Inspection firms, surveyors and rescue teams need an aircraft that one person can carry to a site, unfold by hand and send up to look at a roof, a mast or a slope in daylight and in infrared. We sell them complete equipment through dealers and want a folding-arm quadcopter with a stabilised gimbal camera, 1,000 a year. It must also carry a small load slung under its centre on a 25 mm strap.

Folding must need no tools, with propellers and battery in place. It flies in sun and dry weather. Users keep their packs: 6S, 22.2 V, 10 Ah, 72 x 182 x 62 mm, 1.08 kg, XT90 plug. The camera modules are also fixed: daylight 14 mm square with an 8 mm lens, thermal 21 mm square with a 13 mm lens, both 19 mm deep behind the lens. Control is on 915 MHz and video on 5.8 GHz, each with an SMA rod antenna.

The maker has a general light-engineering and electronics shop, and trade suppliers for castings, composites, mouldings, pressings, textiles and finishing.

| Target | Limit |
|---|---|
| Motor diagonal | 580 mm class |
| Square swept by propellers | 800 mm |
| Folded, propellers and antennas off | 470 x 400 x 280 mm |
| Mass with pack, no load | 2.85 kg |
| Slung load | 1 kg working, 40 N greatest |
| Hover, a fifth of the pack left | 25 min empty, 15 min with 1 kg |
| Arm strength | twice its rotor's full thrust |
| Landing with 1 kg | twice the weight, on two feet |
| Camera | pan 80° each way, level through 35° of bank, tilt from 10° up to straight down |
| Free height on the ground | 100 mm under the body, 80 mm under the camera |
| Production cost without pack | 1,500 euros |

The designer's answer:

**What the load and the pack ask of the rotors**

A 580 mm diagonal puts the motors on a 410 mm square. I expect about 3.25 kg in the air, so each rotor hovers at 31.9 / 4 = 8.0 N. With the 40 N load the aircraft weighs 71.9 N.

A 15 inch propeller would just fit the 800 mm square, but its 190 mm radius reaches the antennas at the tail, which stand 172 mm from the rotor axis. A 316 mm three-blade propeller clears them by 14 mm and leaves 94 mm between neighbouring tips. It gives 30 N at 8,000 rpm and hovers at about 4,100.

Each propeller sits directly on a 400 rpm/V outrunner: 8,000 rpm needs 20 V of the 22.2. Hover takes about 0.15 N m, against 0.45 rated and 0.7 peak. Four motors at 30 A would draw 120 A through a 90 A plug, so the flight controller limits the common throttle. That leaves 95 N, 1.3 times the heaviest flying weight.

**Pack on top, load below**

A pack under the belly would be easy to reach, but 100 mm of free height below it needs legs 45 mm longer, and the folded height becomes 296 mm. On top, the pack lies on a flat deck under a strap, and the belly stays free for the sling. Beams in the belly pan take the sling's 40 N to four posts, 54 mm ahead of the sling and 28 mm behind it: 7 N at each front post and 13 N at each rear one.

**Folding four rotors past each other**

Arms that unplug would need connectors for twelve motor wires. Arms that swing flat keep the wires whole. The rear arms fold forward by 116°, then the front arms aft by 91°. The folded rotor axes are only 141 mm apart, so the propellers overlap. I lean each rear pivot 3° about its arm, which lifts the folded rear rotor by 166 x sin 3° x sin 116° = 8 mm, and the user parks the blades first. The arms crank up 36 mm, which puts the propellers 78 mm above the hinges; the nose reaches 59.

**A hinge that holds 12 N m**

Twice full thrust at the front arm's 188 mm is 11.3 N m; I design for 12, which is 64 N at a front motor and 72 N at a rear one. An aluminium tongue turns in an aluminium fork on a 6 mm bolt and two flanged plastic bushes. With bush centres 17 mm apart, each takes 12,000 / 17 = 710 N, or 24 N/mm² on 6 x 5 mm. The bushes' 1 mm walls can creep only a little; a whole hinge moulded in plastic would work loose under that load.

A thumb screw could lock the arm, but it can be forgotten. A sprung lever drops its notch over a 3 mm hardened pin by itself. Its load passes 19 mm from the pivot, so peak motor torque puts 37 N on the pin; on a rear arm the pivot's lean can add 14 N at full thrust. The pivot nut is set until an arm swings with 7 N at the motor. A complete arm weighs about 3 N, so it stays folded in whatever position the aircraft is held.

**Two thin plates, well apart**

The forks stand between two plates whose mid-planes are 33.5 mm apart, so a hinge's 12 N m becomes 360 N in each plate. Carbon laminate of the same 1.5 mm would be lighter, 2.3 against 4.2 kg/m², but the cost aim decides for laser-cut 7075 aluminium. Two routed side frames with diagonal struts tie the plates together. A 12 mm boss on each fork face locates it, and bolt and nut bear on these bosses, so a hinge can be set on the bench.

**Arms and covers from moulds**

Carbon tubes with machined clamps would make lighter arms. At 4,000 arms a year, one PA6-GF30 moulding that includes wire channel, motor seat and leg mount serves the cost aim better. The arm's joints with its neighbours are symmetrical, so one shape serves left and right, and two moulds make all four. It opens downward and is braced by a zigzag rib. Legs are of the same nylon, tip guards of TPU.

Shell, belly pan and nose are ASA, which stands sunlight; the gimbal housings are PC-ABS. All are shaped to leave a mould that opens up and down, or at their seam. Forks and tongues are milled, because their bores and faces set the arm's play. The small catch is investment-cast in 17-4PH stainless steel, machined at notch, heel, pin hole and spring seat, then aged hard. Die-cast aluminium would save 43 g on the four, but may yield when a hand pushes a locked front motor sideways with about 50 N.

**Keeping the camera still**

Geared servos would bring backlash into the picture. Three hollow-shaft brushless motors drive yaw, roll and pitch directly, each with its own bearings and 0.012 N m rated, 0.03 peak. The head weighs about 50 g; 5 mm out of balance costs pitch 0.0025 N m. Roll carries the pitch motor on one side, and I estimate 0.007 N m. Yaw turns about the vertical and carries no weight in level flight; its moment in a 35° bank has to be worked out. The gimbal hangs from four silicone dampers in the nose, and fixed stops protect its cables. With the camera panned to the side, the tilt axis must also take up the bank: 90 + 35 = 125° down and 10 + 35 = 45° up, so its stops stand at 126° and 46°. There a sharp-edged bezel would cut 0.4 mm into the yoke's beam; a 1.8 mm bevel leaves 0.6 mm free.

**Wires through moving joints**

Three phase wires lie in each arm's channel and pass the pivot bolt on the inside of the fold, which slackens them. Gimbal leads pass the 7 mm bores of the yaw and roll motors; the largest plug is 6.6 mm across corners. The compass sits low in the rear right leg, away from pack and motors, and the satellite receiver in the tip of the nose. Bought units are motors, propellers, speed controller, radios, cameras and sensors.

**Building and opening it**

Boards go on the bottom plate first, then the complete arms with their hinges, side frames and top plate. Power wires are soldered through a window in the top plate before the flight controller closes it. Belly pan, shell and nose follow, and propellers last. The antenna cables have a loop, so the shell can be laid beside the aircraft. Screws in ASA and PC-ABS have a nylon patch, because threadlocker cracks these plastics.

**Check against the brief**

The model below doesn't have the changes named from here on; they must be in it before release.

- Volume: not shown. Two arm moulds and one leg mould cover 4,000 arms and 4,000 legs, but the machine hours for 8,000 milled forks and tongues a year aren't worked out yet.
- Diagonal: met, 580 mm. Swept square: met, 726 mm of 800.
- Folded: met, 417 x 361 x 251 mm within 470 x 400 x 280.
- Folding without tools, propellers and pack on: to be tested. I estimate only 1.5 mm between passing blades, and the order must be kept. Hinge play and bending of the blades must be calculated; if they take more, the rear pivots must lean further.
- Mass: missed, about 3.25 kg against 2.85. Pack and motors alone are 1.72 kg. Question to the buyer: may it weigh that, and what stiffer arms add? Carbon can't close the gap: plates of it would save about 0.07 kg, and all four moulded arms weigh only about 0.2 kg.
- Slung load: thrust met, 95 N against 42 N with 1 kg and 71.9 N with 40 N; the belly's strength is to be tested.
- Hover: to be tested. 8 Ah at 16 A gives 30 min; with 1 kg, at 24 A, 20 min.
- Arm strength: to be tested at 64 N in front and 72 N behind. I estimate that the top plate first yields at 77 N on a front motor, a thin margin, and the shell's corners need watching in the same test.
- Landing: to be tested; 42 N a leg.
- Camera: angles met. Pan is 90° each way against 80°, and bank 40° against 35°. Tilt runs from 46° up to 126° down, against the 45° and 125° that it needs when the camera is panned to the side and the aircraft banks 35°.
- Free height: met, 117 mm under the body against 100, and at least 95 under the camera at any angle, against 80.
- Given units: met for cameras (pockets of 14 and 21 mm, 19 deep), strap (25 mm in 27 mm slots) and radios (an SMA jack each). The 72 mm pack has 72.4 mm between its guides; how far packs vary and swell must be found out, and the guides spaced to suit.
- Sun and dry weather: to be tested. Vents are open, so it isn't for rain. PC-ABS and nylon need sun-stabilised grades, which the model doesn't name.
- Cost: not costed; moulded arms and aluminium plates serve it. Bought units, pieces and labour must be priced against the 1,500 euros before release.

Three weak spots remain. The arms' first resonances, estimated at 52 to 77 Hz, lie round the 68 Hz of a hovering rotor, so balanced propellers matter and a first article must prove it. The arms must be stiffened until these resonances lie clear above hover speed, also with a load; section, material and added mass have to be worked out. A sideways push of 50 N by hand at a locked front motor puts 50 x 188 / 19 = 495 N on the catch and its pins. The catch is steel for that, but the 3 mm pin across the fork then bends at about 1,000 N/mm². Strength against a harder push is missed: how hard a push the pins must take, and the size they need for it, have to be worked out. Folded, the aircraft rests about 4° nose down.

design.py (build123d, millimetres) builds the pieces and their assembly, and ends with product, the parts list, where each made piece names the folder of its shop programs. Its other words: bodies: what moves as one, the first standing still; joins: how the copies of a body hold; joints: a tree, each at 0 in the pose drawn; stops: copies that meet at the end of a range; springs: their two ends; cables: drawn only; order: each copy with the way it comes from, and how far; show: about six seconds of the product at work; carries: the load of its use; yearly: how many are made in a year; spec: the ratings, loads, sizes and flows of such a product; drives: what moves each axis; tools: tool points with their payload; balances: it walks, flies, swims or balances. Part 1 of 3:

FILE: design.py
"""Folding-arm camera quadcopter, 580 class. The nose points to -y; heights count from the mid-plane of the hinges."""
import math
from functools import cache

from build123d import *


# Layout
MID = 149  # mid-plane of the hinges above the floor
FRONT_PIVOT, FRONT_HEADING, FRONT_REACH = (61, -84), -40, 188  # left side; reach is from pivot to rotor
REAR_PIVOT, REAR_HEADING, REAR_REACH = (74, 103), 38, 166
REAR_FOLD, FRONT_FOLD = 116, 91  # the rear arms fold forward along the body, then the front arms aft beneath them
REAR_LEAN = 3  # of a rear pivot about its arm; it lifts the folded propeller over the front one
FRONT_PARK, REAR_PARK = 110, 70  # a blade's angle to its arm while the arms fold
FIT, LEAD_IN = 0.3, 0.3  # room round moulded and laser-cut pieces; chamfer of bores and spigots
DRAFT, RIB_DRAFT, SHUT_OFF = 1, 0.5, 3  # of walls, of ribs and bosses, and of notches where the halves of a mould meet
ROOT_R = 0.6  # in the inside corners of mouldings
PRESS, SLEEVE_PRESS = 0.03, 0.25  # interference of dowels and rubber sleeves
M2_CLEAR, M3_CLEAR, M3_HEAD_ROOM = 2.4, 3.4, 6.6
M2_INSERT, M3_INSERT = (3, 4), (4, 6)  # hole and length of the heat-set inserts

# Chassis
FORK_H, PLATE_T = 32, 1.5  # aluminium plates on two braced side frames are as stiff in twist as 3 mm carbon laminate
INNER = FORK_H / 2  # inner faces of the plates
OUTER = INNER + PLATE_T
BODY_HALF, TAIL_HALF, WING, WALL = 45.5, 48.5, 16.5, 1.4  # at the foot of the shell; a wing lies along each rear fork
BODY_FRONT, TAIL_FULL, TAIL_END = -88, 126, 160
TOP_INSET, BOTTOM_INSET = 2.3, 0.5  # of the plates' edges from the foot of the shell
STANDOFF_D, STANDOFF_TAP, STANDOFF_CHAMFER = 6, 7, 0.3
FRAME_X, FRAME_YS, FRAME_T, FRAME_STRUT, FRAME_R = 32, (-54, 28, 67), 6, 2, 1.6  # side frames: three posts and two struts
DECK_POSTS = [(x, y) for y in FRAME_YS[:2] for x in (-FRAME_X, FRAME_X)]  # these posts also take the shell and the belly pan
REAR_POSTS = [(x, FRAME_YS[2]) for x in (-FRAME_X, FRAME_X)]
TAIL_POSTS = [(x, 150) for x in (-38, 38)]
PRONG, PRONG_OUT, PRONG_END = [(10, BODY_FRONT, 20), (30, -100, 20)], (34, 41.2), -108  # two prongs carry the nose, clear of the gimbal's swing
TOP_WINDOWS = [  # x, y, width, length, radius; the flight controller goes in through the second
    (0, -68, 40, 18, 8), (0, -12, 46, 46, 5), (0, 57, 42, 44, 8), (0, 108, 62, 14, 5), (-31, 128, 15, 16, 4), (31, 128, 15, 16, 4), (0, 147, 62, 13, 4)]
BOTTOM_WINDOWS = [  # cooling air
    (0, -58, 28, 34, 8), (0, -12, 22, 38, 8), (0, 56, 28, 36, 8), (0, 100, 62, 14, 5), (0, 126, 22, 30, 6),
    (-37.5, 130, 8, 20, 3), (26, 124, 12, 12, 4), (-23, 149, 18, 14, 4), (23, 149, 18, 14, 4)]

# Hinge, along the arm (u) and across it (v) from the pivot; the catch lies toward +v, and the arm folds toward -v
BAR = 22  # section of tongue and arm
TONGUE_L, TONGUE_R, TONGUE_BEVEL = 53, 10.5, 1.5
PIVOT_D, PIVOT_PLAY, PIVOT_HEAD, PIVOT_THREAD = 6, 0.03, (11, 4), (5, 9)  # head: across, high; thread: size, length
BUSH_D, BUSH_L, FLANGE_D, FLANGE_T, BUSH_LEAD = 8, 5, 12, 1, (0.3, 0.5)  # flanged plain bush 6 x 8 x 6
GAP = BAR + 2 * FLANGE_T + 0.15  # the tongue slides in, and the nut then closes the play
PILOT_D, PILOT_PLAY = 12, 0.2  # a boss on each face of a fork locates it in the plate
SOCKET, SOCKET_L, SOCKET_R, SOCKET_LEAD = 18, 20, 3, 0.4
ARM_SCREWS, ARM_SEAT = (5, 15), 10.6  # from the socket's mouth; their spot faces below the arm's centre line
WIRE_SLOT_H, WIRE_SLOT_END, WIRE_BORE, WIRE_BORE_END = 12, 14, 17.75, 9
RELIEF_FROM, RELIEF_R = 19, 5.2  # behind the socket the tongue is a square tube
FORK_WIRE_D, FORK_WIRE_V, FORK_TAP = 10.75, 4, 8
SLEEVE_WALL, TIE, TIE_LOOP, TIE_BEHIND = 0.5, (2.5, 1, (5, 4.7, 3.6)), (8.4, 3.3), 5  # liners, and a tie behind each fork
BUNDLE_Z = -0.8  # of the phase wires in the hinge
FRONT_BACK, REAR_BACK, FORK_WEB, FORK_SIDE, FORK_NOSE, GAP_R = -29, -36, 2.5, 14, 12, 5.5
FORK_BULGE = [(FORK_NOSE, 22.5, 4), (1, 22.5, 5), (-8, FORK_SIDE, 10)]  # round the keeper: u, v, radius
FORK_BACK_SCREWS, FORK_SIDE_SCREW = (4.5, (-7.5, 8.5)), (-9.5, 8)  # from the back, and their v; u and v
WINDOW_FROM, CHEEK_WINDOW = 9, (-13.5, -0.5, 12, 3.2)  # lightens a fork: from its back; u of the end, middle, width, radius
CATCH_WINDOW = (-7, 16, 5.5)  # in the fork's wall: u of its end, height, radius
KEEPER, KEEPER_D, KEEPER_L, NOTCH_PLAY = (6, 18.5), 3, 30, 0.08
FOLD_STOP_V = -10.5  # a second such pin stops the folded arm
OVERTRAVEL = 1  # an arm can open this far past its catch, so the notch always finds the keeper
OPEN_STOP = BAR / 2 + 0.2  # floor of a fork's gap, which gives that overtravel
CATCH_PIN, CATCH_PIN_D, CATCH_PIN_L = (44, 15), 3, 14
CATCH_Z, CATCH_T, CATCH_SLOT, CATCH_BORE, CATCH_ROUND, CATCH_DRAFT, CATCH_PRESS = 4, 6.6, 7, 3.03, 2, 2, 5
CATCH_BACK = [(50.5, 18.6, 4), (40, 18.2, 12), (27, 22, 20), (13, 19.8, 8)]  # heel, waist, thumb pad and neck: u, v, radius
CATCH_NOSE, BARB, BARB_RAMP = -2.5, (3.7, 19.8), 30  # u of the nose; tip of the barb, and the angle of its lead-in
HUB_RELIEF, HEEL_GAP, HEEL_CORNER = 0.4, 0.15, 10.6  # the cast hub and the milled heel stand this clear of the tongue; v of the heel's corner as cast
CATCH_RIB, CATCH_RIB_T = [(-5, 12, 2.3), (8.5, 12, 2.3), (13, 16.5), (-5, 16.5)], 3  # it backs the notch and carries the lead-in on: u, v, radius
NOTCH_R = 1.25  # in the corners of the notch
LUG_R, LUG_FOOT = 3.5, BAR / 2 - CATCH_PIN_L
SPRING_U, SPRING_D, SPRING_WIRE, SPRING_FREE = 25, 4, 0.45, 10
SPRING_FROM, SPRING_TO, SPRING_SEAT = 10, 17, 4.3  # floors and size of its two seats

# Arm, along it from the rotor's axis
RISE, UPPER_H = 36, 17  # of the underside; height of the raised run
RAMP_FOOT, RAMP_TOP_FOOT = -79, -86  # where underside and top begin to climb at 45 degrees
UPPER_LOW = RISE - BAR / 2
UPPER_TOP = UPPER_LOW + UPPER_H
BEVEL, TUCK = (8, 4), 2  # shoulders: high, wide; the mould parts at their crease, and the flanks lean in below it
CHANNEL_W, CHANNEL_DEEP, BRIDGE_T = 8.6, 6, 1.3
ROOT_BRIDGE, RAMP_BRIDGE = (1.4, 10.4), (-73, -68.4)  # the first counts from the arm's root
ARM_WALL, ARM_RIB, BAY_HALF, BAY_R = 2, 1.2, 8.7, 1.2  # a moulding, open below and braced against twist
SHOULDER_CORE = [(BAY_HALF, 8), (7.6, 5.8), (6.4, 5.8), (6.1, 8)]  # v, depth below the top
ROOT_BAY_HALF, ROOT_BLADE_HALF, LEG_BAY, LEG_BAY_HALF, TOE_RIB = 7, 5.6, (-101.3, -67.3), 7.8, 2
NECK_BAY, NECK_ROOF = [(-36, 6.1), (-17, 6.1), (-17, 11.8), (-36, 8.1)], 39
SPIGOT_PLAY, SPIGOT_L, SPIGOT_ROOM, SPIGOT_WALL, INSERT_BOSS = 0.2, 19.5, 13.4, 1.8, 8  # its wall lies across its root
CUP_BORE, CUP_POST, POST_BORE, MOTOR_PLAY = 11, 10, 6.4, 0.2  # the motor stands on four posts, and their ribs centre it
CUP_D, CUP_R, CUP_TOP, MOTOR_SEAT, CUP_FLOOR = 48, 9, 43.5, 42, 3.5
NECK = [(-40, 8.5, 10.5, 6), (-12, 14, 19.5, 18.5)]  # flares into the cup: u, then half widths at bottom, crease and top
LEG_U, LEG_NECK, LEG_SPLAY, LEG_W, LEG_T, LEG_R, LEG_WALL = -71, 14, 21, 16, 14, 3.2, 2.1
LEG_Z = LEG_U - RAMP_FOOT - BAR / 2  # the leg stands square on the ramp's underside
LEG_SCREWS, LEG_SEAT, LEG_TOE, LEG_GRIP, TAB_LOW = (-95, -79), -3, 3, 2.5, -9.3  # a tab under two screws, and a toe under a rib of the arm
TAB_END = LEG_BAY[0] + 0.9  # leaves room for the vestige of its gate
LEG_RIBS, LEG_RIB, LEG_RIB_DEEP = (10, 21, 32), 1.4, 8  # it is a channel that opens inward; its ribs count outward from the knee
LEAD_HOLE, COMPASS, COMPASS_AT = 4, (8, 12, 3), 111  # one leg holds the compass, this far below the knee
TIP_SIDE = [(13.5, UPPER_LOW), (22, UPPER_LOW, 6), (29, 38, 12), (39, 48, 2), (38.5, 55, 4), (35, 60, 1), (29.8, 48.8, 10), (24, 43), (13.5, 43)]  # u, z, radius
TIP_PLAN, TIP_R = [(13, 8), (21, 10), (40, 6)], 0.8  # u, half width
TIP_TAB, TIP_SCREW_U = 3, 18
TIP_NOTCH = (TIP_SIDE[0][0] - FIT, 2 * (TIP_PLAN[1][1] + FIT))  # where it begins, and its width

# Motor 4014 and propeller, heights from the motor's base
MOTOR_D, MOTOR_H, MOTOR_BASE_D, MOTOR_BASE_H, MOTOR_HOLES = 46, 36, 42, 5, 25
BELL_FROM, BELL_TO, YOKE_RING_D, MAGNET_D = 7, 33, 43.6, 40.5
STATOR_D, STACK_FROM, STACK_H, TEETH, POLES, TUBE_D = 40, 11, 14, 18, 24, 17
SHAFT_D, STUD_D, STUD_TOP, MOTOR_BEARINGS = 6, 5, 52, (2, 23)
BEARING = (6, 13, 5)  # 686
TUBE_TOP = MOTOR_BEARINGS[1] + BEARING[2]
HUB_D, HUB_TOP_D, HUB_H, HUB_BORE = 23, 14, 10, STUD_D + 0.1
HUB_CORES, PROPELLER_NUT = (6, 6, 3, 5.5), (8, 5.5, 10.5)  # count, radius, size, depth; flats, height, flange
DRIVE_PEG = (2.8, 4)  # two pegs on the bell stand in the hub's cores and carry the torque
BLADE = [  # radius, width in plan, blade angle, thickness, height of the mid-chord
    (4, 16, 6, 9.4, 4.6), (12, 16, 20, 8, 5), (22, 17, 32, 4.4, 5.6), (35, 20.5, 33, 3, 6.2), (50, 23, 29, 2.7, 6.6), (68, 24.5, 24, 2.4, 6.8),
    (88, 24, 20, 2.1, 6.7), (108, 21.5, 17, 1.8, 6.4), (126, 18, 15, 1.5, 6), (141, 14, 13, 1.3, 5.6), (151, 10, 12, 1.2, 5.2), (158, 4, 12, 1, 5)]
BLADE_LAND, CAMBER = 0.8, 0.035

# Shell, belly pan, battery
ROOF, DECK, DECK_HALF, DECK_END = 22.5, 29, 38, 102
GUIDE_Y, GUIDE_L, GUIDE_TOP = -38, 44, 37
FLANK_FRONT, WING_END, WING_EAVE = -48.5, -23, (-7, 13.5)  # the wall runs from this y to this u of the rear hinge; only its eave goes on over the folded arm
WING_TIP, TAIL_RIB = [(-3, -WING), (4, -12), (4, 4), (-3, 20)], (47.6, 106)  # u, v; x and first y of the wall behind a rear fork
BOSS_D, RIB_FROM, RIB_T = 9.5, 12, 1  # round the four deck screws
VENT_W, BELLY_VENT_L, BELLY_VENTS = 3, 44, (-70, -62, -54, 40, 48, 56)
SLING_Y, SLING_X, SLING_T = 0, 14, 3  # slots for a payload strap, and the bar between them
BELLY_HALF, BELLY_FRONT, BELLY_END, BELLY_LOW, BELLY_R, BELLY_WALL, BELLY_SLANT = 44, -86, 82, -32, 4, 1.3, 22
BELLY_CHEEK = [(55, BELLY_FRONT, 11), (55, -70, 11), (BELLY_HALF, -50, 20)]  # closes the underside of a front hinge
BULKHEAD_HALF, BULKHEAD_T = 39, 1.8  # front wall of the bay, between the forks
RIM, SHELL_FOOT = OUTER + FIT, FIT - INNER  # the shell stands on its bosses and ribs, and clears both plates
LIMITER = (4.8, M3_CLEAR, 3.5)  # a metal sleeve in each boss, so that these screws clamp the plates to the side frames
SHELL_SEAT, BELLY_SEAT = OUTER + LIMITER[2], -OUTER - LIMITER[2]  # under the heads of their screws
PAD, PAD_R, BATTERY, BATTERY_Y = (70, 170, 1.5), 6, (72, 182, 62), 5
PAD_WINDOWS = [(0, y, 46, 44, 4) for y in (-52, 0, 52)]
PAD_HOLES = {M3_HEAD_ROOM: [(x, y - BATTERY_Y) for x, y in DECK_POSTS]}  # a key reaches the shell's screws through these
BATTERY_TOP = DECK + PAD[2] + BATTERY[2]
DECK_HOLE, DECK_HOLE_Y = 6, 57  # where the sprue is drilled out, under the pack
STRAP_W, STRAP_T, STRAP_Y = 25, 1.5, 0
STRAP_LIP, STRAP_SLOT, STRAP_UNDER = 41, 2.2, 23.5  # the strap goes through two slots and crosses under the deck
ANTENNA_AT, ANTENNA_RAKE, POD_D, POD_FLOOR = (24, 179, 19), 26, 19, 2.5
ANTENNA = [(8, 0.3), (8.5, 10), (9.7, 42), (8.4, 70), (5.5, 182)]  # radius, height
SMA_D, SMA_HOLE, SMA_HEX, SMA_TOP, SMA_TAIL = 6.35, 6.5, 8, 8.5, -12  # SMA bulkhead jack, 1/4-36
XT90_Y, XT90_PITCH, XT90_SCREWS, XT90_BODY, XT90_FLANGE = 128, 11, 31, (23, 12.5), (39, 14, 2.5)  # XT90 panel socket
XT90_CUPS, XT90_TOP = 4, 38

# Nose
NOSE_HALF, NOSE_CORNER, NOSE_TIP, NOSE_LOW, NOSE_WALL, COVER_T = 43.5, -153, -170, 16.3, 1.7, 1.6
NOSE_BACK = BODY_FRONT - FIT
NOSE_ROWS = [  # y, then (x, z) of shoulder, valley and crown
    (NOSE_BACK + 1, (45, 46), (33, 48.5), (24, 55)), (-98, (45, 50), (32, 52.5), (23, 59)), (-172, (45, 30), (13, 34), (5, 38))]
INLET_W, INLET_SILL = 24, 32.5
NOSE_POSTS, NOSE_POST_D = [(s * x, y) for x, y in ((28.5, -94.5), (37, -103)) for s in (-1, 1)], 7.5
FLOOR_LOW, FLOOR_TOP, FLOOR_HOLE = 26, 27.5, 28  # the floor of the nose carries gimbal and satellite module
GNSS, GNSS_Y = (18, 18, 6), -157  # at the tip, clear of the pack
CABLE_GATE, GATE_Z = (17, -103), 24.6  # width and first y of the way from nose to bay; height of the leads in it

# Gimbal
YAW_Y, PITCH_Y, GIMBAL_Z, HEAD_Z = -128, -150, -17, 1.5  # last: the middle of the head over the pitch axis
GM_D, GM_H, GM_BORE, GM_BASE_H, GM_HOLES, GM_TAP, GM_PILOT = 23, 12, 7, 4, 14, 3.2, (9, 1.5)  # its motors, with a pilot on each face
GM_SEAT = GM_PILOT[0] + 0.2
YAW_STOP, ROLL_STOP = 92, 41  # they are commanded to 90 and 40
DAMPERS, DAMPER_NECK, DAMPER_D = [(s * x, y) for x, y in ((27, -143), (19, -104)) for s in (-1, 1)], 5, 8
MOUNT_Z, MOUNT_T = 33, 1.5
YAW_PEG_X, YAW_PEG_D, YAW_PEG_LOW = 19, 4, 19.5  # two pegs hang from the floor of the nose and stop the yaw arm
LINK_W, LINK_T, LINK_BEND, LINK_R = 16, 3, 4, 4  # yaw arm and yoke have a spine of bent strip: width, thickness, inner radius, corners
LEAD_WAY_Z, HEAD_BORE = 1, 7.5  # leads and their plugs pass the upright and the side of the head
GIMBAL_SLEEVE, LEAD_ROOM = 2, 4.5  # length of the liners in the spines; room for leads and screw heads along them
STOP_PIN, STOP_PIN_HOLE = (2, 20), 1.98  # it stands in the yaw arm below the roll motor and stops the yoke
BAR_BACK, BAR_END = 39, -10  # of the yoke's spine, from the pitch axis
ROLL_FACE = PITCH_Y + BAR_BACK + GM_H  # the roll motor's base
SKIN, SKIN_R = 1.2, 3.5  # wall and edges of the gimbal's housings
PITCH_POD_D, PITCH_POD_IN, PITCH_PODS, POD_SLOPE = 28, 20, (-35.5, 39), 6  # the left pod holds the pitch motor; each runs back into the beam
BEAM_H, BEAM, BEAM_R = 22, (30.6, 40.7), (5, 9)  # its front and back from the pitch axis; inner and outer corners
DRUM_D, DRUM_END = 26, 46.5  # round the roll motor
HOUSING_SCREWS, HOUSING_RIBS = [(x, 23) for x in (-24, 24)], (15, 22)  # x of a rib on the spine's bar, y of one on its arm
HEAD_W, HEAD_H, HEAD_R, HEAD_FACE, HEAD_BACK, HEAD_WALL = 38, 47, 11, -20, 18, 1.5
BEZEL_T, BEZEL_RIM, BEZEL_LAP, FACE_T = 2.5, 2.6, 1, 1
BEZEL_BEVEL = 1.8  # it clears the yoke's beam when the camera looks far down
DAY_Z, DAY_BODY, DAY_LENS = 14, 14, 8
THERMAL_Z, THERMAL_BODY, THERMAL_LENS = -9, 21, 13
CAMERA_FROM, CAMERA_TO, M2_BOSS, HEAD_GRIP, HEAD_SCREWS = -12, 7, 6.5, 4, [(11.3, HEAD_Z + z) for z in (-11, 11)]
HEAD_LIP = (1.5, 1.2, 4)  # two tongues locate the shells on each other: long, thick, wide
PITCH_RANGE = (-126, 46)  # panned to the side, tilt also takes up 35 degrees of bank
STOP_D, STOP_L, STOP_R = 4, 3, 9  # a peg on the head runs in a window of the right pod, so an unpowered head can't wind up its cable

# Boards, all
PACK_VOLTS = 22.2
BOARD_T, BOARD_CORNER, STACK_Y, STACK_HOLES = 1.6, 3, -12, 30.5
ESC, ESC_Z, ESC_PAD_X, ESC_PADS, ESC_FEED = (50, 52), -10, 22, (17, 11, 5), (10.5, 22)
FC, FC_HOLE, GROMMET_Z, GROMMET_LIP = (44, 44), 4.5, -0.4, 2
FC_Z = GROMMET_Z + GROMMET_LIP
SMALL_BOARD, SMALL_HOLES, SMALL_HOLE, SMALL_Z = (48, 40), (40, 32), 3.2, -1
GIMBAL_BOARD_Y, REGULATOR_Y, WIRE_HOLE = -61, 56, 1.45
CAPACITOR, CAPACITOR_Y = (12.5, 25), 22
VTX, VTX_AT, VTX_HOLES = (29, 29, 8), (26, 124), 20
RECEIVER, RECEIVER_AT = (13, 22, 5), (-24, 122)
HEAD_BOARD, HEAD_BOARD_Z = (12, 12, 2.4), -3
RADIO_Z, COAX_SOCKET = -12.3, (3.4, 3)  # MMCX
SERVICE, SERVICE_SCREWS, USB_C, USB_ROOM = (22, 12, 7), 16, (8.4, 2.6, 6.5), 14  # mouth of USB Type-C: wide, high, deep
SERVICE_Y = TAIL_END - WALL - FIT - SERVICE[1] / 2
FC_PLUGS = {"esc": (5.5, -18), "gnss": (-5.5, -18), "gimbal": (-18, -5), "compass": (-18, 5), "video": (18, -6.5), "service": (18, 4.5), "receiver": (-5.5, 18), "power": (5.5, 18)}
GIMBAL_PLUGS = {"roll": (-12.5, -15), "roll angle": (-21, -5.5), "pitch": (-5.5, -15), "pitch angle": (1.8, -15), "yaw": (11.1, -15),
                "head": (-20, 4), "link": (-10, 16), "power": (9.5, 16)}
REGULATOR_PLUGS = {"minus": (-20, -8), "plus": (20, -8), "control": (-10, 16), "gimbal": (1, 16), "video": (11, 16)}

ON_BASE = (Align.CENTER, Align.CENTER, Align.MIN)
FLIP = Rot(180, 0, 0)


def rounded(corners):
    """A polygon; a third number rounds that corner."""
    with BuildSketch() as outline:
        Polygon(*[c[:2] for c in corners], align=None)
        for x, y, radius in (c for c in corners if len(c) == 3):
            fillet(outline.vertices().sort_by_distance((x, y, 0))[0], radius)
    return outline.sketch


def rectangle(width, height, radius=0):
    with BuildSketch() as outline:
        RectangleRounded(width, height, radius) if radius else Rectangle(width, height)
    return outline.sketch


def slot(length, width):
    with BuildSketch() as outline:
        SlotOverall(length, width)
    return outline.sketch


def hexagon(flats):
    with BuildSketch() as outline:
        RegularPolygon(flats / 2, 6, major_radius=False)
    return outline.sketch


def both_sides(half):
    """The corners of the +x half, and their mirror image."""
    return half + [(-c[0], *c[1:]) for c in reversed(half)]


def slab(sketch, start, end, plane=Plane.XY, mode=Mode.ADD):
    """Extrudes a sketch between two levels of a plane."""
    extrude(plane.offset(start) * sketch, amount=end - start, dir=plane.z_dir, mode=mode)


def tapered(sketch, start, end, angle=DRAFT, plane=Plane.XY, mode=Mode.ADD):
    """Like a slab, with draft: it shrinks from the first level toward the second."""
    pull = Plane(plane.offset(start).origin, z_dir=plane.z_dir * (end - start))
    prisms = [Solid.extrude(face, plane.z_dir * (end - start)) for face in (plane.offset(start) * sketch).faces()]
    add([prism.draft([f for f in prism.faces() if abs(f.normal_at().dot(pull.z_dir)) < 0.5], pull, angle) for prism in prisms], mode=mode)


def discs(d, places=((0, 0),)):
    with BuildSketch() as outline:
        with Locations(*places):
            Circle(d / 2)
    return outline.sketch


def panel(x, y, radius=0):
    """A rectangle between two values on each axis."""
    return Pos(sum(x) / 2, sum(y) / 2) * rectangle(abs(x[1] - x[0]), abs(y[1] - y[0]), radius)


def slope(angle):
    return math.tan(math.radians(angle))


def rods(d, start, end, places=((0, 0),), plane=Plane.XY, mode=Mode.ADD):
    with Locations(*[plane.location * Pos(x, y, min(start, end)) for x, y in places]):
        Cylinder(d / 2, abs(end - start), align=ON_BASE, mode=mode)


def holes(d, start, end, places=((0, 0),), plane=Plane.XY):
    rods(d, start, end, places, plane, Mode.SUBTRACT)


def block(x, y, z, mode=Mode.ADD):
    """A box between two values on each axis."""
    with Locations((sum(x) / 2, sum(y) / 2, sum(z) / 2)):
        Box(abs(x[1] - x[0]), abs(y[1] - y[0]), abs(z[1] - z[0]), mode=mode)


def turned(profile, plane=Plane.XZ, mode=Mode.ADD):
    """Revolves (radius, height) corners about the plane's upright axis."""
    revolve(plane * rounded(profile), Axis(plane.origin, plane.y_dir), mode=mode)


def flank(half, tip, root):
    """One side of a rib or boss, from its tip to the wall: with draft, and rounded at its root."""
    foot = half + abs(root - tip) * slope(RIB_DRAFT)
    return [(half, tip), (foot, root, ROOT_R), (foot + 1, root), (foot + 1, root + math.copysign(1, root - tip))]


def span(size, middle=0):
    return middle - size / 2, middle + size / 2


def polar(radius, angle):
    return radius * math.cos(math.radians(angle)), radius * math.sin(math.radians(angle))


def ring(d, count=4, start=45):
    return [polar(d / 2, start + k * 360 / count) for k in range(count)]


def grid(width, length, x=0, y=0):
    return [(a, b) for b in span(length, y) for a in span(width, x)]


def at_front(u, v, *radius):
    """A place at the front left hinge, in the body's plan."""
    return (*tuple(Vector(FRONT_PIVOT) + Vector(u, v).rotate(Axis.Z, FRONT_HEADING))[:2], *radius)


def at_rear(u, v, *radius):
    return (*tuple(Vector(REAR_PIVOT) + Vector(u, v).rotate(Axis.Z, REAR_HEADING))[:2], *radius)


def where_x(x, v, pivot, heading):
    """How far along a hinge its line v meets the body's line x."""
    return (x - pivot[0] + v * math.sin(math.radians(heading))) / math.cos(math.radians(heading))


def fork_screws(back):
    behind, across = FORK_BACK_SCREWS
    return [(back + behind, v) for v in across] + [FORK_SIDE_SCREW]


ALONG_Y = Plane(origin=(0, 0, 0), x_dir=(-1, 0, 0), z_dir=(0, 1, 0))  # sketch: -x, z
PILOT_SHIFT = (INNER + PLATE_T / 2) * slope(REAR_LEAN)  # where a leaning pivot passes a plate
TOP_PIVOTS, BOTTOM_PIVOTS = (both_sides([FRONT_PIVOT, at_rear(0, side * PILOT_SHIFT)]) for side in (1, -1))
FORK_SCREWS = both_sides([at_front(u, -v) for u, v in fork_screws(FRONT_BACK)] + [at_rear(*p) for p in fork_screws(REAR_BACK)])
PLATE_SCREWS = FORK_SCREWS + REAR_POSTS + TAIL_POSTS
STACK_POSTS = grid(STACK_HOLES, STACK_HOLES, y=STACK_Y)
BOARD_POSTS = grid(*SMALL_HOLES, y=GIMBAL_BOARD_Y) + grid(*SMALL_HOLES, y=REGULATOR_Y)
VTX_SCREWS = grid(VTX_HOLES, VTX_HOLES, *VTX_AT)
XT90_HOLES = [(x, XT90_Y) for x in span(XT90_SCREWS)]
SERVICE_HOLES = [(x, SERVICE_Y) for x in span(SERVICE_SCREWS)]
KNEE = Vector(LEG_U, LEG_Z) + Vector(polar(LEG_NECK, -45))
SHANK_L = (MID - LEG_W / 2 + KNEE.Y) / math.cos(math.radians(LEG_SPLAY))
SHANK = Plane(Pos(KNEE.X, 0, KNEE.Y) * Rot(0, -LEG_SPLAY, 0))  # z points up the leg
ANTENNA_PLACES = [Pos(s * ANTENNA_AT[0], *ANTENNA_AT[1:]) * Rot(-ANTENNA_RAKE, 0, 0) for s in (-1, 1)]


# Chassis


def plate_side(inset):
    """A plate's edge from the front lobe to the tail."""
    half, wing, tail, nose = BODY_HALF - inset, WING - inset, TAIL_HALF - inset, FORK_NOSE
    return [at_front(nose, -FORK_SIDE, 3), at_front(nose, FORK_SIDE, nose - 1), at_front(where_x(half, FORK_SIDE, FRONT_PIVOT, FRONT_HEADING), FORK_SIDE, 4),
            at_rear(where_x(half, -wing, REAR_PIVOT, REAR_HEADING), -wing, 4), at_rear(nose, -wing, nose - 1), at_rear(nose, FORK_SIDE, 3),
            at_rear(where_x(tail, FORK_SIDE, REAR_PIVOT, REAR_HEADING), FORK_SIDE, 4), (tail, TAIL_END - inset, 3)]


def bottom_outline():
    front = BELLY_FRONT + BULKHEAD_T + FIT
    corner = FRONT_PIVOT[0] - (FORK_SIDE + (front - FRONT_PIVOT[1]) * polar(1, FRONT_HEADING)[0]) / polar(1, -FRONT_HEADING)[1]
    return rounded(both_sides([(corner, front, 1)] + plate_side(BOTTOM_INSET)))


def top_outline():
    root = at_front(where_x(PRONG_OUT[1], -FORK_SIDE, FRONT_PIVOT, FRONT_HEADING), -FORK_SIDE, 1)
    return rounded(both_sides(PRONG + [(x, PRONG_END, 3) for x in PRONG_OUT] + [root] + plate_side(TOP_INSET)))


def windows(rows):
    return [Pos(x, y) * rectangle(*size) for x, y, *size in rows]


def fork_window(back, way=(1, 1)):
    """In a cheek; way: the signs of its place in the sketch."""
    end, middle, width, radius = CHEEK_WINDOW
    return Pos(way[0] * (back + WINDOW_FROM + end) / 2, way[1] * middle) * rectangle(end - back - WINDOW_FROM, width, radius)


def over_forks(pivot, heading, back):
    """Windows that match those in the cheeks of a pair of forks."""
    (x, y), hand = pivot, math.copysign(1, heading)
    return [Pos(side * x, y) * Rot(0, 0, side * heading) * fork_window(back, (side, hand)) for side in (-1, 1)]


def top_windows():
    return windows(TOP_WINDOWS + [(0, XT90_Y, XT90_BODY[0] + 1.5, XT90_BODY[1] + 1.5, 4)]) + over_forks(REAR_PIVOT, REAR_HEADING, REAR_BACK)


def bottom_windows():
    return windows(BOTTOM_WINDOWS) + over_forks(FRONT_PIVOT, FRONT_HEADING, FRONT_BACK) + over_forks(REAR_PIVOT, REAR_HEADING, REAR_BACK)


BOTTOM_HOLES = {M2_CLEAR: VTX_SCREWS + SERVICE_HOLES, M3_CLEAR: PLATE_SCREWS + DECK_POSTS + STACK_POSTS + BOARD_POSTS, PILOT_D + PILOT_PLAY: BOTTOM_PIVOTS}
TOP_HOLES = {M3_CLEAR: PLATE_SCREWS + DECK_POSTS + NOSE_POSTS + XT90_HOLES, PILOT_D + PILOT_PLAY: TOP_PIVOTS}


def plate(outline, cutouts, drilled, thickness=PLATE_T):
    with BuildPart() as sheet:
        extrude(outline, amount=thickness)
        for window in cutouts:
            slab(window, 0, thickness, mode=Mode.SUBTRACT)
        for d, places in drilled.items():
            holes(d, 0, thickness, places)
    return sheet.part


def make_bottom_plate():
    return plate(bottom_outline(), bottom_windows(), BOTTOM_HOLES)


def make_top_plate():
    return plate(top_outline(), top_windows(), TOP_HOLES)


def make_standoff():
    with BuildPart() as post:
        rods(STANDOFF_D, 0, FORK_H)
        chamfer(post.edges().filter_by(GeomType.CIRCLE), STANDOFF_CHAMFER)
        holes(3, 0, STANDOFF_TAP)
        holes(3, FORK_H - STANDOFF_TAP, FORK_H)
    return post.part


def frame_outline():
    """Along the body and upright: the struts run from the feet of the end posts to the head of the middle one."""
    inset = INNER - FRAME_T / 2
    with BuildSketch() as outline:
        with Locations([(y, 0) for y in FRAME_YS]):
            Rectangle(FRAME_T, FORK_H)
        for y in FRAME_YS[::2]:
            SlotArc(Edge.make_line((y, -inset), (FRAME_YS[1], inset)), FRAME_STRUT)
        fillet([v for v in outline.vertices() if abs(v.Y) < INNER - 0.01], FRAME_R)
    return outline.sketch


def make_side_frame():
    with BuildPart() as frame:
        slab(frame_outline(), *span(FRAME_T))
        for end in (-1, 1):
            holes(3, end * (INNER - STANDOFF_TAP), end * INNER, [(-y, 0) for y in FRAME_YS], ALONG_Y)
    return frame.part


# Hinge. A fork is drawn about its pivot, and is turned over for the other hand. Bolt and nut bear on its bosses, so a hinge is set on the bench:
# the nut draws the cheeks onto the bushes until an arm swings with 7 N at its motor; that takes up the play.


def fork_outline(back):
    return rounded([(back, -FORK_SIDE, 2), (FORK_NOSE, -FORK_SIDE, FORK_NOSE - 1), *FORK_BULGE, (back, FORK_SIDE, 2)])


def fork_gap(back):
    return Pos(-back - FORK_WEB - 30, 0) * rectangle(60, GAP, GAP_R)


def catch_window():
    end, height, radius = CATCH_WINDOW
    return Pos(-end - 15, 0) * rectangle(30, height, radius)


def fold_stop(fold):
    """The place of the pin that the folded tongue meets."""
    cos, sin = polar(1, fold)
    return (-FOLD_STOP_V * cos - (BAR + KEEPER_D) / 2) / sin, FOLD_STOP_V


def pilot(lean, side):
    return 0, side * PILOT_SHIFT * lean / REAR_LEAN


def fork(back, fold, lean):
    level = Plane.XY.rotated((lean, 0, 0))  # of the plates
    with BuildPart() as body:
        slab(fork_outline(back), -OUTER, OUTER)
        for side in (-1, 1):
            slab(rectangle(100, 100) - discs(PILOT_D, [pilot(lean, side)]), side * INNER, side * BAR, level, Mode.SUBTRACT)
            holes(3, side * (INNER - FORK_TAP), side * INNER, fork_screws(back), level)
            for radius, way in ((PIVOT_D / 2 + LEAD_IN, -1), (PILOT_D / 2 - LEAD_IN, 1)):  # lead-ins of bore and boss
                turned([(radius, side * OUTER), (radius + way, side * OUTER), (radius + way, side * (OUTER - 1))], mode=Mode.SUBTRACT)
        slab(fork_window(back), -INNER, INNER, level, Mode.SUBTRACT)
        slab(fork_gap(back), -BAR, OPEN_STOP, ALONG_Y, Mode.SUBTRACT)  # its floor is the open stop
        slab(catch_window(), OPEN_STOP, 2 * BAR, ALONG_Y, Mode.SUBTRACT)
        holes(PIVOT_D, -OUTER, OUTER)
        holes(KEEPER_D - PRESS, -OUTER, OUTER, [KEEPER, fold_stop(fold)])
        holes(FORK_WIRE_D, back, back + FORK_WEB + GAP_R, [(FORK_WIRE_V, 0)], Plane.YZ)
    return body.part


def make_front_fork():
    return fork(FRONT_BACK, FRONT_FOLD, 0)


def make_rear_fork_left():
    return fork(REAR_BACK, REAR_FOLD, REAR_LEAN)


def make_rear_fork_right():
    return fork(REAR_BACK, REAR_FOLD, -REAR_LEAN)


def tongue_outline():
    """Round end, and the lug of the catch's pin."""
    half, (u, v) = BAR / 2, CATCH_PIN
    with BuildSketch() as outline:
        with BuildLine():
            Polyline((0, -TONGUE_R), (4, -half), (TONGUE_L, -half), (TONGUE_L, half), (u + LUG_R, half), (u + LUG_R, v))
            RadiusArc((u + LUG_R, v), (u - LUG_R, v), -LUG_R)
            Polyline((u - LUG_R, v), (u - LUG_R, half), (4, half), (0, TONGUE_R))
            ThreePointArc((0, TONGUE_R), (-TONGUE_R, 0), (0, -TONGUE_R))
        make_face()
        for root in (u - LUG_R, u + LUG_R):
            fillet(outline.vertices().sort_by_distance((root, half, 0))[0], 3.2)
    return outline.sketch


def wire_slot():
    return Pos(20 - WIRE_SLOT_END, 0) * rectangle(40, WIRE_SLOT_H, 3.5)


def socket(lean, radius=SOCKET_R):
    """It is turned against the pivot's lean, so that the open arm stands upright."""
    return Rot(0, 0, lean) * rectangle(SOCKET, SOCKET, radius)


@cache
def tongue(lean):
    half, floor, level = BAR / 2, TONGUE_L - SOCKET_L, Plane.XY.rotated((lean, 0, 0))
    screws = [(TONGUE_L - u, 0) for u in ARM_SCREWS]
    with BuildPart() as body:
        slab(tongue_outline(), -half, half)
        block((0, TONGUE_L), (half, BAR), (-half, LUG_FOOT), Mode.SUBTRACT)  # the lug is only in the upper two thirds
        block((0, TONGUE_L), (half, BAR), span(CATCH_SLOT, CATCH_Z), Mode.SUBTRACT)  # slot for the catch
        for v, z in ((-half, half), (-half, -half), (half, -half)):  # bevels on the edges that don't carry the lug
            slab(Pos(v, z) * rounded(ring(2 * TONGUE_BEVEL, start=0)), -BAR, TONGUE_L, Plane.YZ, Mode.SUBTRACT)
        holes(BUSH_D, -half, half)
        holes(CATCH_PIN_D - PRESS, LUG_FOOT, half, [CATCH_PIN])
        holes(SPRING_SEAT, SPRING_FROM, half, [(-SPRING_U, CATCH_Z)], ALONG_Y)
        slab(wire_slot(), -BAR, BAR, ALONG_Y, Mode.SUBTRACT)  # the wires pass the bolt here
        holes(WIRE_BORE, WIRE_BORE_END, floor, plane=Plane.YZ)
        slab(socket(lean, RELIEF_R), RELIEF_FROM, floor, Plane.YZ, Mode.SUBTRACT)
        slab(socket(lean), floor, TONGUE_L, Plane.YZ, Mode.SUBTRACT)
        chamfer(body.faces().sort_by(Axis.X)[-1].inner_wires()[0].edges(), SOCKET_LEAD)
        holes(M3_CLEAR, -BAR, 0, screws, level)
        holes(M3_HEAD_ROOM, -BAR, -ARM_SEAT, screws, level)
    return body.part


def mirrored(piece, plane=Plane.XZ):
    with BuildPart() as image:
        add(mirror(piece, plane, mode=Mode.PRIVATE))
    return image.part


def make_tongue_a():
    return tongue(0)


def make_tongue_b():
    return mirrored(tongue(0))


def make_tongue_c():
    return tongue(REAR_LEAN)


def make_tongue_d():
    return mirrored(tongue(REAR_LEAN))


def make_pivot_bush():
    bore, outside, (less, lead) = PIVOT_D / 2, BUSH_D / 2, BUSH_LEAD
    with BuildPart() as bush:
        turned([(bore, -BUSH_L), (outside - less, -BUSH_L), (outside, lead - BUSH_L), (outside, 0), (FLANGE_D / 2, 0), (FLANGE_D / 2, FLANGE_T), (bore, FLANGE_T)])
    return bush.part


PIVOT_SHANK = 2 * OUTER - 0.5  # short of the stack, so that the nut draws the fork onto the bushes
PIVOT_NECK, PIVOT_KEY = (3.9, 2), (4, 2.6)  # thread relief: across, long; hexagon socket: across flats, deep
PIVOT_END = -PIVOT_SHANK - PIVOT_THREAD[1]


def bolt_profile():
    """From the thread's end to the top of the head."""
    shank, head, thread = (PIVOT_D - PIVOT_PLAY) / 2, PIVOT_HEAD[0] / 2, PIVOT_THREAD[0] / 2
    return [(thread - 0.5, PIVOT_END), (thread, PIVOT_END + 0.5), (thread, -PIVOT_SHANK), (shank - 0.2, -PIVOT_SHANK), (shank, 0.5 - PIVOT_SHANK),
            (shank, 0), (head, 0), (head, PIVOT_HEAD[1] - 0.5), (head - 0.5, PIVOT_HEAD[1])]


def make_pivot_bolt():
    neck, run = PIVOT_NECK[0] / 2, -PIVOT_SHANK - PIVOT_NECK[1]
    with BuildPart() as bolt:
        turned([(0, PIVOT_END), *bolt_profile(), (0, PIVOT_HEAD[1])])
        turned([(neck, run), (PIVOT_D, run), (PIVOT_D, -PIVOT_SHANK), (neck, -PIVOT_SHANK)], mode=Mode.SUBTRACT)
        slab(hexagon(PIVOT_KEY[0]), PIVOT_HEAD[1] - PIVOT_KEY[1], PIVOT_HEAD[1], mode=Mode.SUBTRACT)
    return bolt.part


def catch_outline():
    """A short lever on a pin at its outer end. Pressed, it lands on the tongue at the wire slot; while the arm is folded, its heel keeps the lead-in in the keeper's way."""
    half, heel = BAR / 2, CATCH_BACK[0][0]
    crease = CATCH_PIN[0] - (CATCH_PIN[1] - half) * slope(CATCH_PRESS / 2)
    rise = slope(CATCH_PRESS) - HUB_RELIEF / (crease - WIRE_SLOT_END)
    return rounded([(CATCH_NOSE, half + HUB_RELIEF + (crease - CATCH_NOSE) * rise, 2.3), (crease, half + HUB_RELIEF, 3.5), (heel, HEEL_CORNER, 2.3), *CATCH_BACK, (CATCH_NOSE, BARB[1], 2.3)])


def catch_casting():
    with BuildPart() as lever:
        tapered(catch_outline(), 0, CATCH_T / 2, CATCH_DRAFT)
        fillet(lever.edges().group_by(Axis.Z)[-1], CATCH_ROUND)
        tapered(rounded(CATCH_RIB), 0, CATCH_RIB_T / 2, CATCH_DRAFT)  # pressed, it dips into the wire slot
        tapered(Pos(*BARB) * Rot(0, 0, BARB_RAMP) * panel((-12, 2), (0, 5)), 0, CATCH_T, -CATCH_DRAFT, mode=Mode.SUBTRACT)
        mirror(about=Plane.XY)
    return lever.part


NOTCH_W, NOTCH_LEAN = KEEPER_D + NOTCH_PLAY, math.degrees(math.atan2(CATCH_PIN[1] - KEEPER[1], CATCH_PIN[0] - KEEPER[0]))  # square to the pin, so that no load lifts it


def make_catch():
    with BuildPart() as catch:
        add(catch_casting())
        slab(Pos(*KEEPER) * Rot(0, 0, NOTCH_LEAN) * panel(span(NOTCH_W), (-KEEPER_D / 2, KEEPER_D), NOTCH_R), *span(CATCH_T), mode=Mode.SUBTRACT)
        block((CATCH_PIN[0], TONGUE_L), (0, BAR / 2 + HEEL_GAP), span(CATCH_T), Mode.SUBTRACT)  # flat of the heel
        holes(CATCH_BORE, *span(CATCH_T), [CATCH_PIN])
        holes(SPRING_SEAT, BAR / 2, SPRING_TO, [(-SPRING_U, 0)], ALONG_Y)
    return catch.part


def make_catch_spring():
    with BuildPart() as spring:
        rods(SPRING_D, 0, SPRING_TO - SPRING_FROM)
        holes(SPRING_D - 2 * SPRING_WIRE, 0, SPRING_TO - SPRING_FROM)
    return spring.part


# Arms. They are moulded in glass-filled nylon, and drawn up and down.

CREASE_LOW, CREASE_HIGH = BAR / 2 - BEVEL[0], UPPER_TOP - BEVEL[0]


def crank(below, start, end):
    """The line that runs at a depth below the arm's top, from start to end."""
    foot = RAMP_TOP_FOOT + below * slope(22.5)
    return [(start, BAR / 2 - below), (foot, BAR / 2 - below, 20 + below), (foot + UPPER_TOP - BAR / 2, UPPER_TOP - below, 24 - below), (end, UPPER_TOP - below)]


def keel(root):
    """The arm's underside, from the rotor back to the root."""
    return [(0, UPPER_LOW), (RAMP_FOOT + RISE, UPPER_LOW, 10), (RAMP_FOOT, -BAR / 2, 18), (root, -BAR / 2)]


def cranked(half, start, end):
    """Sweeps a section along the arm; its corners are (v, depth below the top)."""
    top = crank(0, start, end)
    with BuildSketch() as side:
        add(rounded(top + [(end, 60), (start, 60)]))
    path = Wire([e for e in (Plane.XZ * side.sketch).edges() if max(v.Z for v in e.vertices()) < 60])
    with BuildPart() as bar:
        sweep(Plane.YZ.offset(start) * rounded(both_sides([(v, BAR / 2 - depth) for v, depth in half])), path)
    return bar.part


def neck_section(bottom, crease, top):
    with BuildSketch() as section:
        with BuildLine():
            for v, z, way in ((bottom, UPPER_LOW, -1), (top, UPPER_TOP, 1)):
                Line((-v, z), (v, z))
                for side in (-1, 1):
                    TangentArc((side * crease, CREASE_HIGH), (side * v, z), tangent=(-side * slope(TUCK), way))
        make_face()
    return section.sketch


def cup():
    rim = CUP_D / 2 - (CUP_TOP - CREASE_HIGH) * slope(DRAFT)
    with BuildPart() as body:
        with BuildSketch(Plane.XZ):
            with BuildLine():
                Polyline((CUP_D / 2 - CUP_R, UPPER_LOW), (0, UPPER_LOW), (0, CUP_TOP), (rim, CUP_TOP), (CUP_D / 2, CREASE_HIGH))
                TangentArc((CUP_D / 2 - CUP_R, UPPER_LOW), (CUP_D / 2, CREASE_HIGH), tangent=(1, 0))
            make_face()
        revolve(axis=Axis.Z)
    return body.part


def square_end(u, low, high):
    """An end face from the side, with its draft on both sides of the crease."""
    return [(u + (CREASE_LOW - low) * slope(RIB_DRAFT), low), (u, CREASE_LOW), (u + (high - CREASE_LOW) * slope(RIB_DRAFT), high)]


def arm_body(root):
    """The arm's outside, with its spigot, which lies on the socket's floor."""
    half, deep, wide = BAR / 2, BAR + 0.5, (SOCKET - SPIGOT_PLAY) / 2
    side = [(2 * wide - v, z, SOCKET_R + 0.1)[:2 if z == CREASE_LOW else 3] for v, z in square_end(wide, -SOCKET / 2, SOCKET / 2 - SPIGOT_PLAY)]
    with BuildPart() as spigot:
        slab(rounded(both_sides(side)), root - SPIGOT_L, root + 1, Plane.YZ)
        slab(rounded(square_end(root - SPIGOT_L, -half, half) + [(0, half), (0, -half)]), -BAR, BAR, Plane.XZ, Mode.INTERSECT)
    with BuildPart() as body:
        add(cranked([(half - BEVEL[1], 0), (half, BEVEL[0]), (half - (deep - BEVEL[0]) * slope(TUCK), deep)], root - 1, -CUP_D / 4))
        slab(rounded(keel(root)[:-1] + square_end(root, -half, 60) + [(0, 60)]), -BAR, BAR, Plane.XZ, Mode.INTERSECT)
        loft([Plane.YZ.offset(u) * neck_section(*widths) for u, *widths in NECK], ruled=True)
        add([cup(), spigot.part])
    return body.part


def braced_bays(start, end, count):
    """Three-cornered bays in plan; what they leave is a zigzag rib."""
    side, (start, end) = BAY_HALF + ARM_RIB / 2, (start - ARM_RIB / 2, end + ARM_RIB / 2)
    zigzag = [(start + (end - start) * k / count, side * (-1) ** k) for k in range(count + 1)]
    corners = [(start, -side), *zigzag, (end, -zigzag[-1][1])]
    return [offset(rounded([(*corner, BAY_R + ARM_RIB / 2) for corner in bay]), -ARM_RIB / 2, mode=Mode.PRIVATE) for bay in zip(corners, corners[1:], corners[2:])]

def bridge_cores(root, half=None):
    """Each bridge is formed through the channel's floor: (outline, its level) of the steel that does it."""
    return [(panel([root + u for u in ROOT_BRIDGE], span(2 * (half or ROOT_BLADE_HALF))), CREASE_LOW), (panel(RAMP_BRIDGE, span(2 * half if half else CHANNEL_W + 1)), CREASE_LOW + 8)]


@cache
def arm_hollows(root):
    """All that opens downward."""
    low, braced, lean = -BAR / 2, (root + ROOT_BRIDGE[1] + FIT + ARM_RIB, LEG_BAY[0] - ARM_RIB), BAR * slope(RIB_DRAFT)
    with BuildPart() as blades:
        for outline, level in bridge_cores(root):
            tapered(outline, level, level + 20, SHUT_OFF)
        slab(rounded(crank(BRIDGE_T, root, 0) + [(0, low), (root, low)]), -BAR, BAR, Plane.XZ, Mode.INTERSECT)
    with BuildPart() as hollows:
        for bay in braced_bays(*braced, 1) if braced[1] > braced[0] else []:
            tapered(bay, low, BAR / 2, RIB_DRAFT)
        tapered(panel(LEG_BAY, span(2 * LEG_BAY_HALF)), low, UPPER_TOP, RIB_DRAFT)
        for bay in braced_bays(LEG_BAY[1] + TOE_RIB, NECK_BAY[0][0] - ARM_RIB, 2):
            tapered(bay, LEG_TOE - 1, UPPER_TOP, RIB_DRAFT)
        add(cranked([(BAR / 2, BAR + 1), (BAR / 2, BAR - 8), (BAY_HALF, BAR - 10), *SHOULDER_CORE], root, 0), mode=Mode.INTERSECT)
        for u in LEG_SCREWS:
            tapered(discs(INSERT_BOSS, [(u, 0)]) + panel(span(ARM_RIB, u), span(BAR)) - discs(M3_CLEAR, [(u, 0)]), LEG_SEAT, UPPER_TOP, -RIB_DRAFT, mode=Mode.SUBTRACT)
        tapered(panel((LEG_BAY[1] - 1, LEG_BAY[1] + TOE_RIB + FIT), span(2 * LEG_BAY_HALF)), low, LEG_TOE, RIB_DRAFT)
        tapered(panel((root + ROOT_BRIDGE[0] - lean, root + ROOT_BRIDGE[1] + lean), span(2 * ROOT_BAY_HALF)), low, CREASE_LOW, RIB_DRAFT)
        tapered(rounded(NECK_BAY[2:] + [(u, -v) for u, v in reversed(NECK_BAY[2:])]), UPPER_LOW, NECK_ROOF, RIB_DRAFT)
        tapered(panel((NECK_BAY[0][0] - 1, 0), span(2 * NECK_BAY[0][1])), CREASE_HIGH, UPPER_TOP, -SHUT_OFF, mode=Mode.SUBTRACT)
        holes(CUP_D, CREASE_HIGH, CUP_TOP)
        add(cup(), mode=Mode.SUBTRACT)
        add(blades.part)
        block((TIP_NOTCH[0], CUP_D), span(TIP_NOTCH[1]), (UPPER_LOW, UPPER_LOW + TIP_TAB))
        tapered(discs(POST_BORE + FIT, ring(MOTOR_HOLES)), UPPER_LOW, MOTOR_SEAT - CUP_FLOOR, RIB_DRAFT)
        for u, z in arm_inserts(root):
            rods(M3_INSERT[0], z, z + M3_INSERT[1] + 0.5, [(u, 0)])
    return hollows.part


def arm_inserts(root):
    """For spigot, leg and tip guard: u, z. All go in from below."""
    return [*[(root - u, -SOCKET / 2) for u in ARM_SCREWS], *[(u, LEG_SEAT) for u in LEG_SCREWS], (TIP_SCREW_U, UPPER_LOW + TIP_TAB)]


@cache
def arm_rooms(root):
    """All that opens upward: the spigot's trough, the wire channel, and the bowl round the motor's posts."""
    inner, floor, boss = CUP_D / 2 - ARM_WALL, UPPER_LOW + ARM_WALL, M3_INSERT[1] + 0.5
    wider = (CHANNEL_DEEP + 3) * slope(SHUT_OFF)
    with BuildPart() as channel:
        add(cranked([(CHANNEL_W / 2 + wider, -3), (CHANNEL_W / 2, CHANNEL_DEEP)], root - SPIGOT_WALL - 1, 2 - inner))
        for outline, level in bridge_cores(root, BAR):
            tapered(outline, level, level + 24, SHUT_OFF, mode=Mode.SUBTRACT)
    with BuildPart() as rooms:
        turned([(0, floor), (inner - (CUP_TOP - floor) * slope(DRAFT), floor, CUP_R - ARM_WALL), (inner, CUP_TOP), (0, CUP_TOP)])
        tapered(discs(CUP_POST, ring(MOTOR_HOLES)), CUP_TOP, UPPER_LOW, -RIB_DRAFT, mode=Mode.SUBTRACT)
        for k in range(4):
            tapered(Rot(0, 0, 45 + 90 * k) * panel((MOTOR_HOLES / 2, CUP_D), span(ARM_RIB)), CUP_TOP, UPPER_LOW, -RIB_DRAFT, mode=Mode.SUBTRACT)
        block((TIP_NOTCH[0] - ARM_WALL, CUP_D), span(TIP_NOTCH[1] + 2 * ARM_WALL), (UPPER_LOW, floor + TIP_TAB), Mode.SUBTRACT)
        tapered(discs(INSERT_BOSS, [(TIP_SCREW_U, 0)]) + panel((TIP_SCREW_U, CUP_D), span(ARM_WALL)), UPPER_LOW + TIP_TAB + boss, UPPER_LOW, -RIB_DRAFT, mode=Mode.SUBTRACT)
        rods(MOTOR_BASE_D + MOTOR_PLAY, MOTOR_SEAT, CUP_TOP)
        rods(M3_CLEAR, MOTOR_SEAT - CUP_FLOOR, MOTOR_SEAT, ring(MOTOR_HOLES))
        rods(CUP_BORE, UPPER_LOW, floor)  # cooling air, and a drain
        tapered(panel((root - SOCKET_L - 2, root - SPIGOT_WALL), span(SPIGOT_ROOM)), SOCKET / 2, ARM_WALL - SOCKET / 2, SHUT_OFF)
        tapered(discs(INSERT_BOSS, [(root - u, 0) for u in ARM_SCREWS]), boss - SOCKET / 2, -SOCKET / 2, -RIB_DRAFT, mode=Mode.SUBTRACT)
        add(channel.part)
    return rooms.part


def arm(reach):
    root = TONGUE_L - reach
    with BuildPart() as link:
        add(arm_body(root))
        add(arm_hollows(root), mode=Mode.SUBTRACT)
        add(arm_rooms(root), mode=Mode.SUBTRACT)
    return link.part


def make_front_arm():
    return arm(FRONT_REACH)


def make_rear_arm():
    return arm(REAR_REACH)


FOOT = KNEE + Vector(polar(SHANK_L, LEG_SPLAY - 90))
ACROSS_SHANK = Plane(SHANK.origin, x_dir=(0, 1, 0), z_dir=SHANK.x_dir)  # z points out of the leg's outer face


def leg_line(out):
    """Neck, knee and foot of a line that runs this far outside the leg's centre line."""
    mitre = Vector(polar(out / math.cos(math.radians((45 - LEG_SPLAY) / 2)), (45 + LEG_SPLAY) / 2))
    return [Vector(LEG_U, LEG_Z) + Vector(polar(LEG_W, 135)) + Vector(polar(out, 45)), KNEE + mitre, FOOT + Vector(polar(out, LEG_SPLAY))]


def leg_wedge(width):
    """Two faces this far apart on the centre line, which close in toward the outer face."""
    tapered(rectangle(width + 2 * 50 * slope(TUCK), 400), -50, LEG_W, TUCK, ACROSS_SHANK, Mode.INTERSECT)


def leg_top(below):
    """The side outline of its head."""
    bend = LEG_SCREWS[1] + INSERT_BOSS / 2 + FIT + below * slope(22.5)
    return [(LEG_BAY[0] - 1, LEG_SEAT - below), (bend, LEG_SEAT - below), (bend + LEG_TOE - LEG_SEAT, LEG_TOE - below), (0, LEG_TOE - below)]


def leg_room():
    """The channel, from the tab to the foot."""
    ceiling = leg_line(LEG_W / 2 - LEG_WALL)
    with BuildPart() as room:
        slab(rounded(leg_top(LEG_GRIP) + [(0, -MID), (LEG_BAY[0] - 1, -MID)]), -LEG_T, LEG_T, Plane.XZ)
        side = [(p.X, p.Y, 10)[:3 if p is ceiling[1] else 2] for p in ceiling] + [(ceiling[2].X, -MID), (LEG_BAY[0], -MID), (LEG_BAY[0], ceiling[0].Y)]
        slab(rounded(side), -LEG_T, LEG_T, Plane.XZ, Mode.INTERSECT)
        leg_wedge(LEG_T - 2 * LEG_WALL)
        lean = (MID + TAB_LOW) * slope(RIB_DRAFT)
        tapered(panel((LEG_BAY[0] + LEG_WALL - lean, ceiling[2].X), span(LEG_T - 2 * LEG_WALL + FIT + 2 * lean)), -MID, LEG_TOE, RIB_DRAFT, mode=Mode.INTERSECT)
        for u, deep in [(KNEE.X + u, LEG_RIB_DEEP) for u in LEG_RIBS] + [(FOOT.X, LEG_WALL + LEG_RIB_DEEP)]:
            top = ceiling[2].Y + (ceiling[2].X - u) / slope(LEG_SPLAY)
            low = top - deep / math.sin(math.radians(LEG_SPLAY))
            tapered(panel(span(LEG_RIB, u), span(LEG_T)), low, top + 5, -RIB_DRAFT, mode=Mode.SUBTRACT)
            block((u, u + 3), span(LEG_T), (top - 6, top + 5), Mode.SUBTRACT)  # blunts the corner behind the rib
    return room.part


def make_leg():
    half, outer, inner = LEG_W / 2, leg_line(LEG_W / 2), leg_line(-LEG_W / 2)
    with BuildPart() as leg:
        with BuildSketch(Plane.XZ):
            with BuildLine():
                FilletPolyline(outer, radius=12)
                ThreePointArc(outer[2], FOOT + Vector(polar(half, LEG_SPLAY - 90)), inner[2])
                FilletPolyline(inner, radius=5)
                Line(inner[0], outer[0])
            make_face()
        extrude(amount=LEG_T, both=True)
        leg_wedge(LEG_T)
        fillet([e for e in leg.edges() if min(abs(e.center().Y), 1) == 1 and e.center().X > inner[0].X + LEG_W / 2 - 1], LEG_R)
        tapered(panel((TAB_END, LEG_U), span(2 * LEG_BAY_HALF - FIT)), TAB_LOW, LEG_SEAT)
        slab(rounded(leg_top(0) + [(0, 30), (LEG_BAY[0] - 1, 30)]), -LEG_T, LEG_T, Plane.XZ, Mode.SUBTRACT)
        add(leg_room(), mode=Mode.SUBTRACT)
        holes(M3_CLEAR, LEG_SEAT - LEG_GRIP, LEG_SEAT, [(u, 0) for u in LEG_SCREWS])
        holes(LEAD_HOLE, LEG_SEAT - LEG_GRIP, LEG_TOE, [(LEG_U, 0)])
    return leg.part


def make_tip_guard():
    """Soft, and seated on the cup's own round."""
    with BuildPart() as guard:
        slab(rounded(TIP_SIDE), -BAR, BAR, Plane.XZ)
        tapered(rounded(TIP_PLAN + [(u, -v) for u, v in reversed(TIP_PLAN)]), UPPER_LOW, 62, RIB_DRAFT, mode=Mode.INTERSECT)
        fillet([e for e in guard.edges() if min(abs(v.Y) for v in e.vertices()) > 5 and e.center().X > CUP_D / 2 + 1 and e.position_at(0).Y * e.position_at(1).Y > 0], TIP_R)
        turned([(0, UPPER_LOW + TIP_TAB), (CUP_D / 2 - 2, UPPER_LOW + TIP_TAB), (CUP_D / 2 + FIT / 2, CREASE_HIGH - 1.5), (CUP_D / 2 + FIT, 62), (0, 62)], mode=Mode.SUBTRACT)
        holes(M3_CLEAR, UPPER_LOW, CUP_TOP, [(TIP_SCREW_U, 0)])
    return guard.part


# Covers. Each is drawn from its mould up and down.


def shell_plan(inset):
    """The shell's outline at its foot, with the wings and the two pods of the antennas, or a line inside it."""
    (inner, outer), end = span(POD_D, ANTENNA_AT[0]), ANTENNA_AT[1] + POD_D / 2
    half = [(BODY_HALF, BODY_FRONT - BOTTOM_INSET), at_rear(where_x(BODY_HALF, -WING, REAR_PIVOT, REAR_HEADING), -WING, 3), *[at_rear(*p) for p in WING_TIP],
            (TAIL_HALF, TAIL_FULL), (TAIL_HALF, TAIL_END, 3), (outer, TAIL_END, 2), (outer, end, POD_D / 2 - 1), (inner, end, POD_D / 2 - 1), (inner, TAIL_END, 2)]
    return offset(rounded(both_sides(half)), -inset, kind=Kind.INTERSECTION, mode=Mode.PRIVATE) if inset else rounded(both_sides(half))


def plinth(inset):
    """The raised deck under the battery."""
    lean = [(z - SHELL_FOOT - inset) * slope(DRAFT) for z in (ROOF, DECK)]
    levels = ((BODY_HALF - lean[0], BODY_FRONT - BOTTOM_INSET + lean[0], DECK_END + 5, ROOF), (DECK_HALF, BODY_FRONT - BOTTOM_INSET + lean[1], DECK_END, DECK))
    with BuildPart() as deck:
        loft([Pos(0, 0, z - inset) * panel(span(2 * (half - inset)), (front + inset, end - inset)) for half, front, end, z in levels])
        if inset:
            fillet(deck.edges().group_by(Axis.Z)[-1], 2 * ROOT_R)
    return deck.part


def battery_guide(inset):
    """A rounded lug on the deck's shoulder, or the room in it."""
    inner, half, low, top = BATTERY[0] / 2 + inset, GUIDE_L / 2 - inset, ROOF - 2 * WALL, GUIDE_TOP - inset
    with BuildPart() as guide:
        slab(rounded([(-half, low), (half, low), (half - 6, top, 12 - inset), (6 - half, top, 12 - inset)]), 0, BODY_HALF, Plane.YZ)
        tapered(panel((inner, BODY_HALF - 1.3 - inset), span(2 * GUIDE_L)), low, GUIDE_TOP + 1, mode=Mode.INTERSECT)
        for side, radius in [(-1, 5 - inset)] + [(0, ROOT_R)] * bool(inset):
            fillet([e for e in guide.faces().sort_by(Axis.X)[side].edges() if e.center().Z > ROOF], radius)
    return guide.part
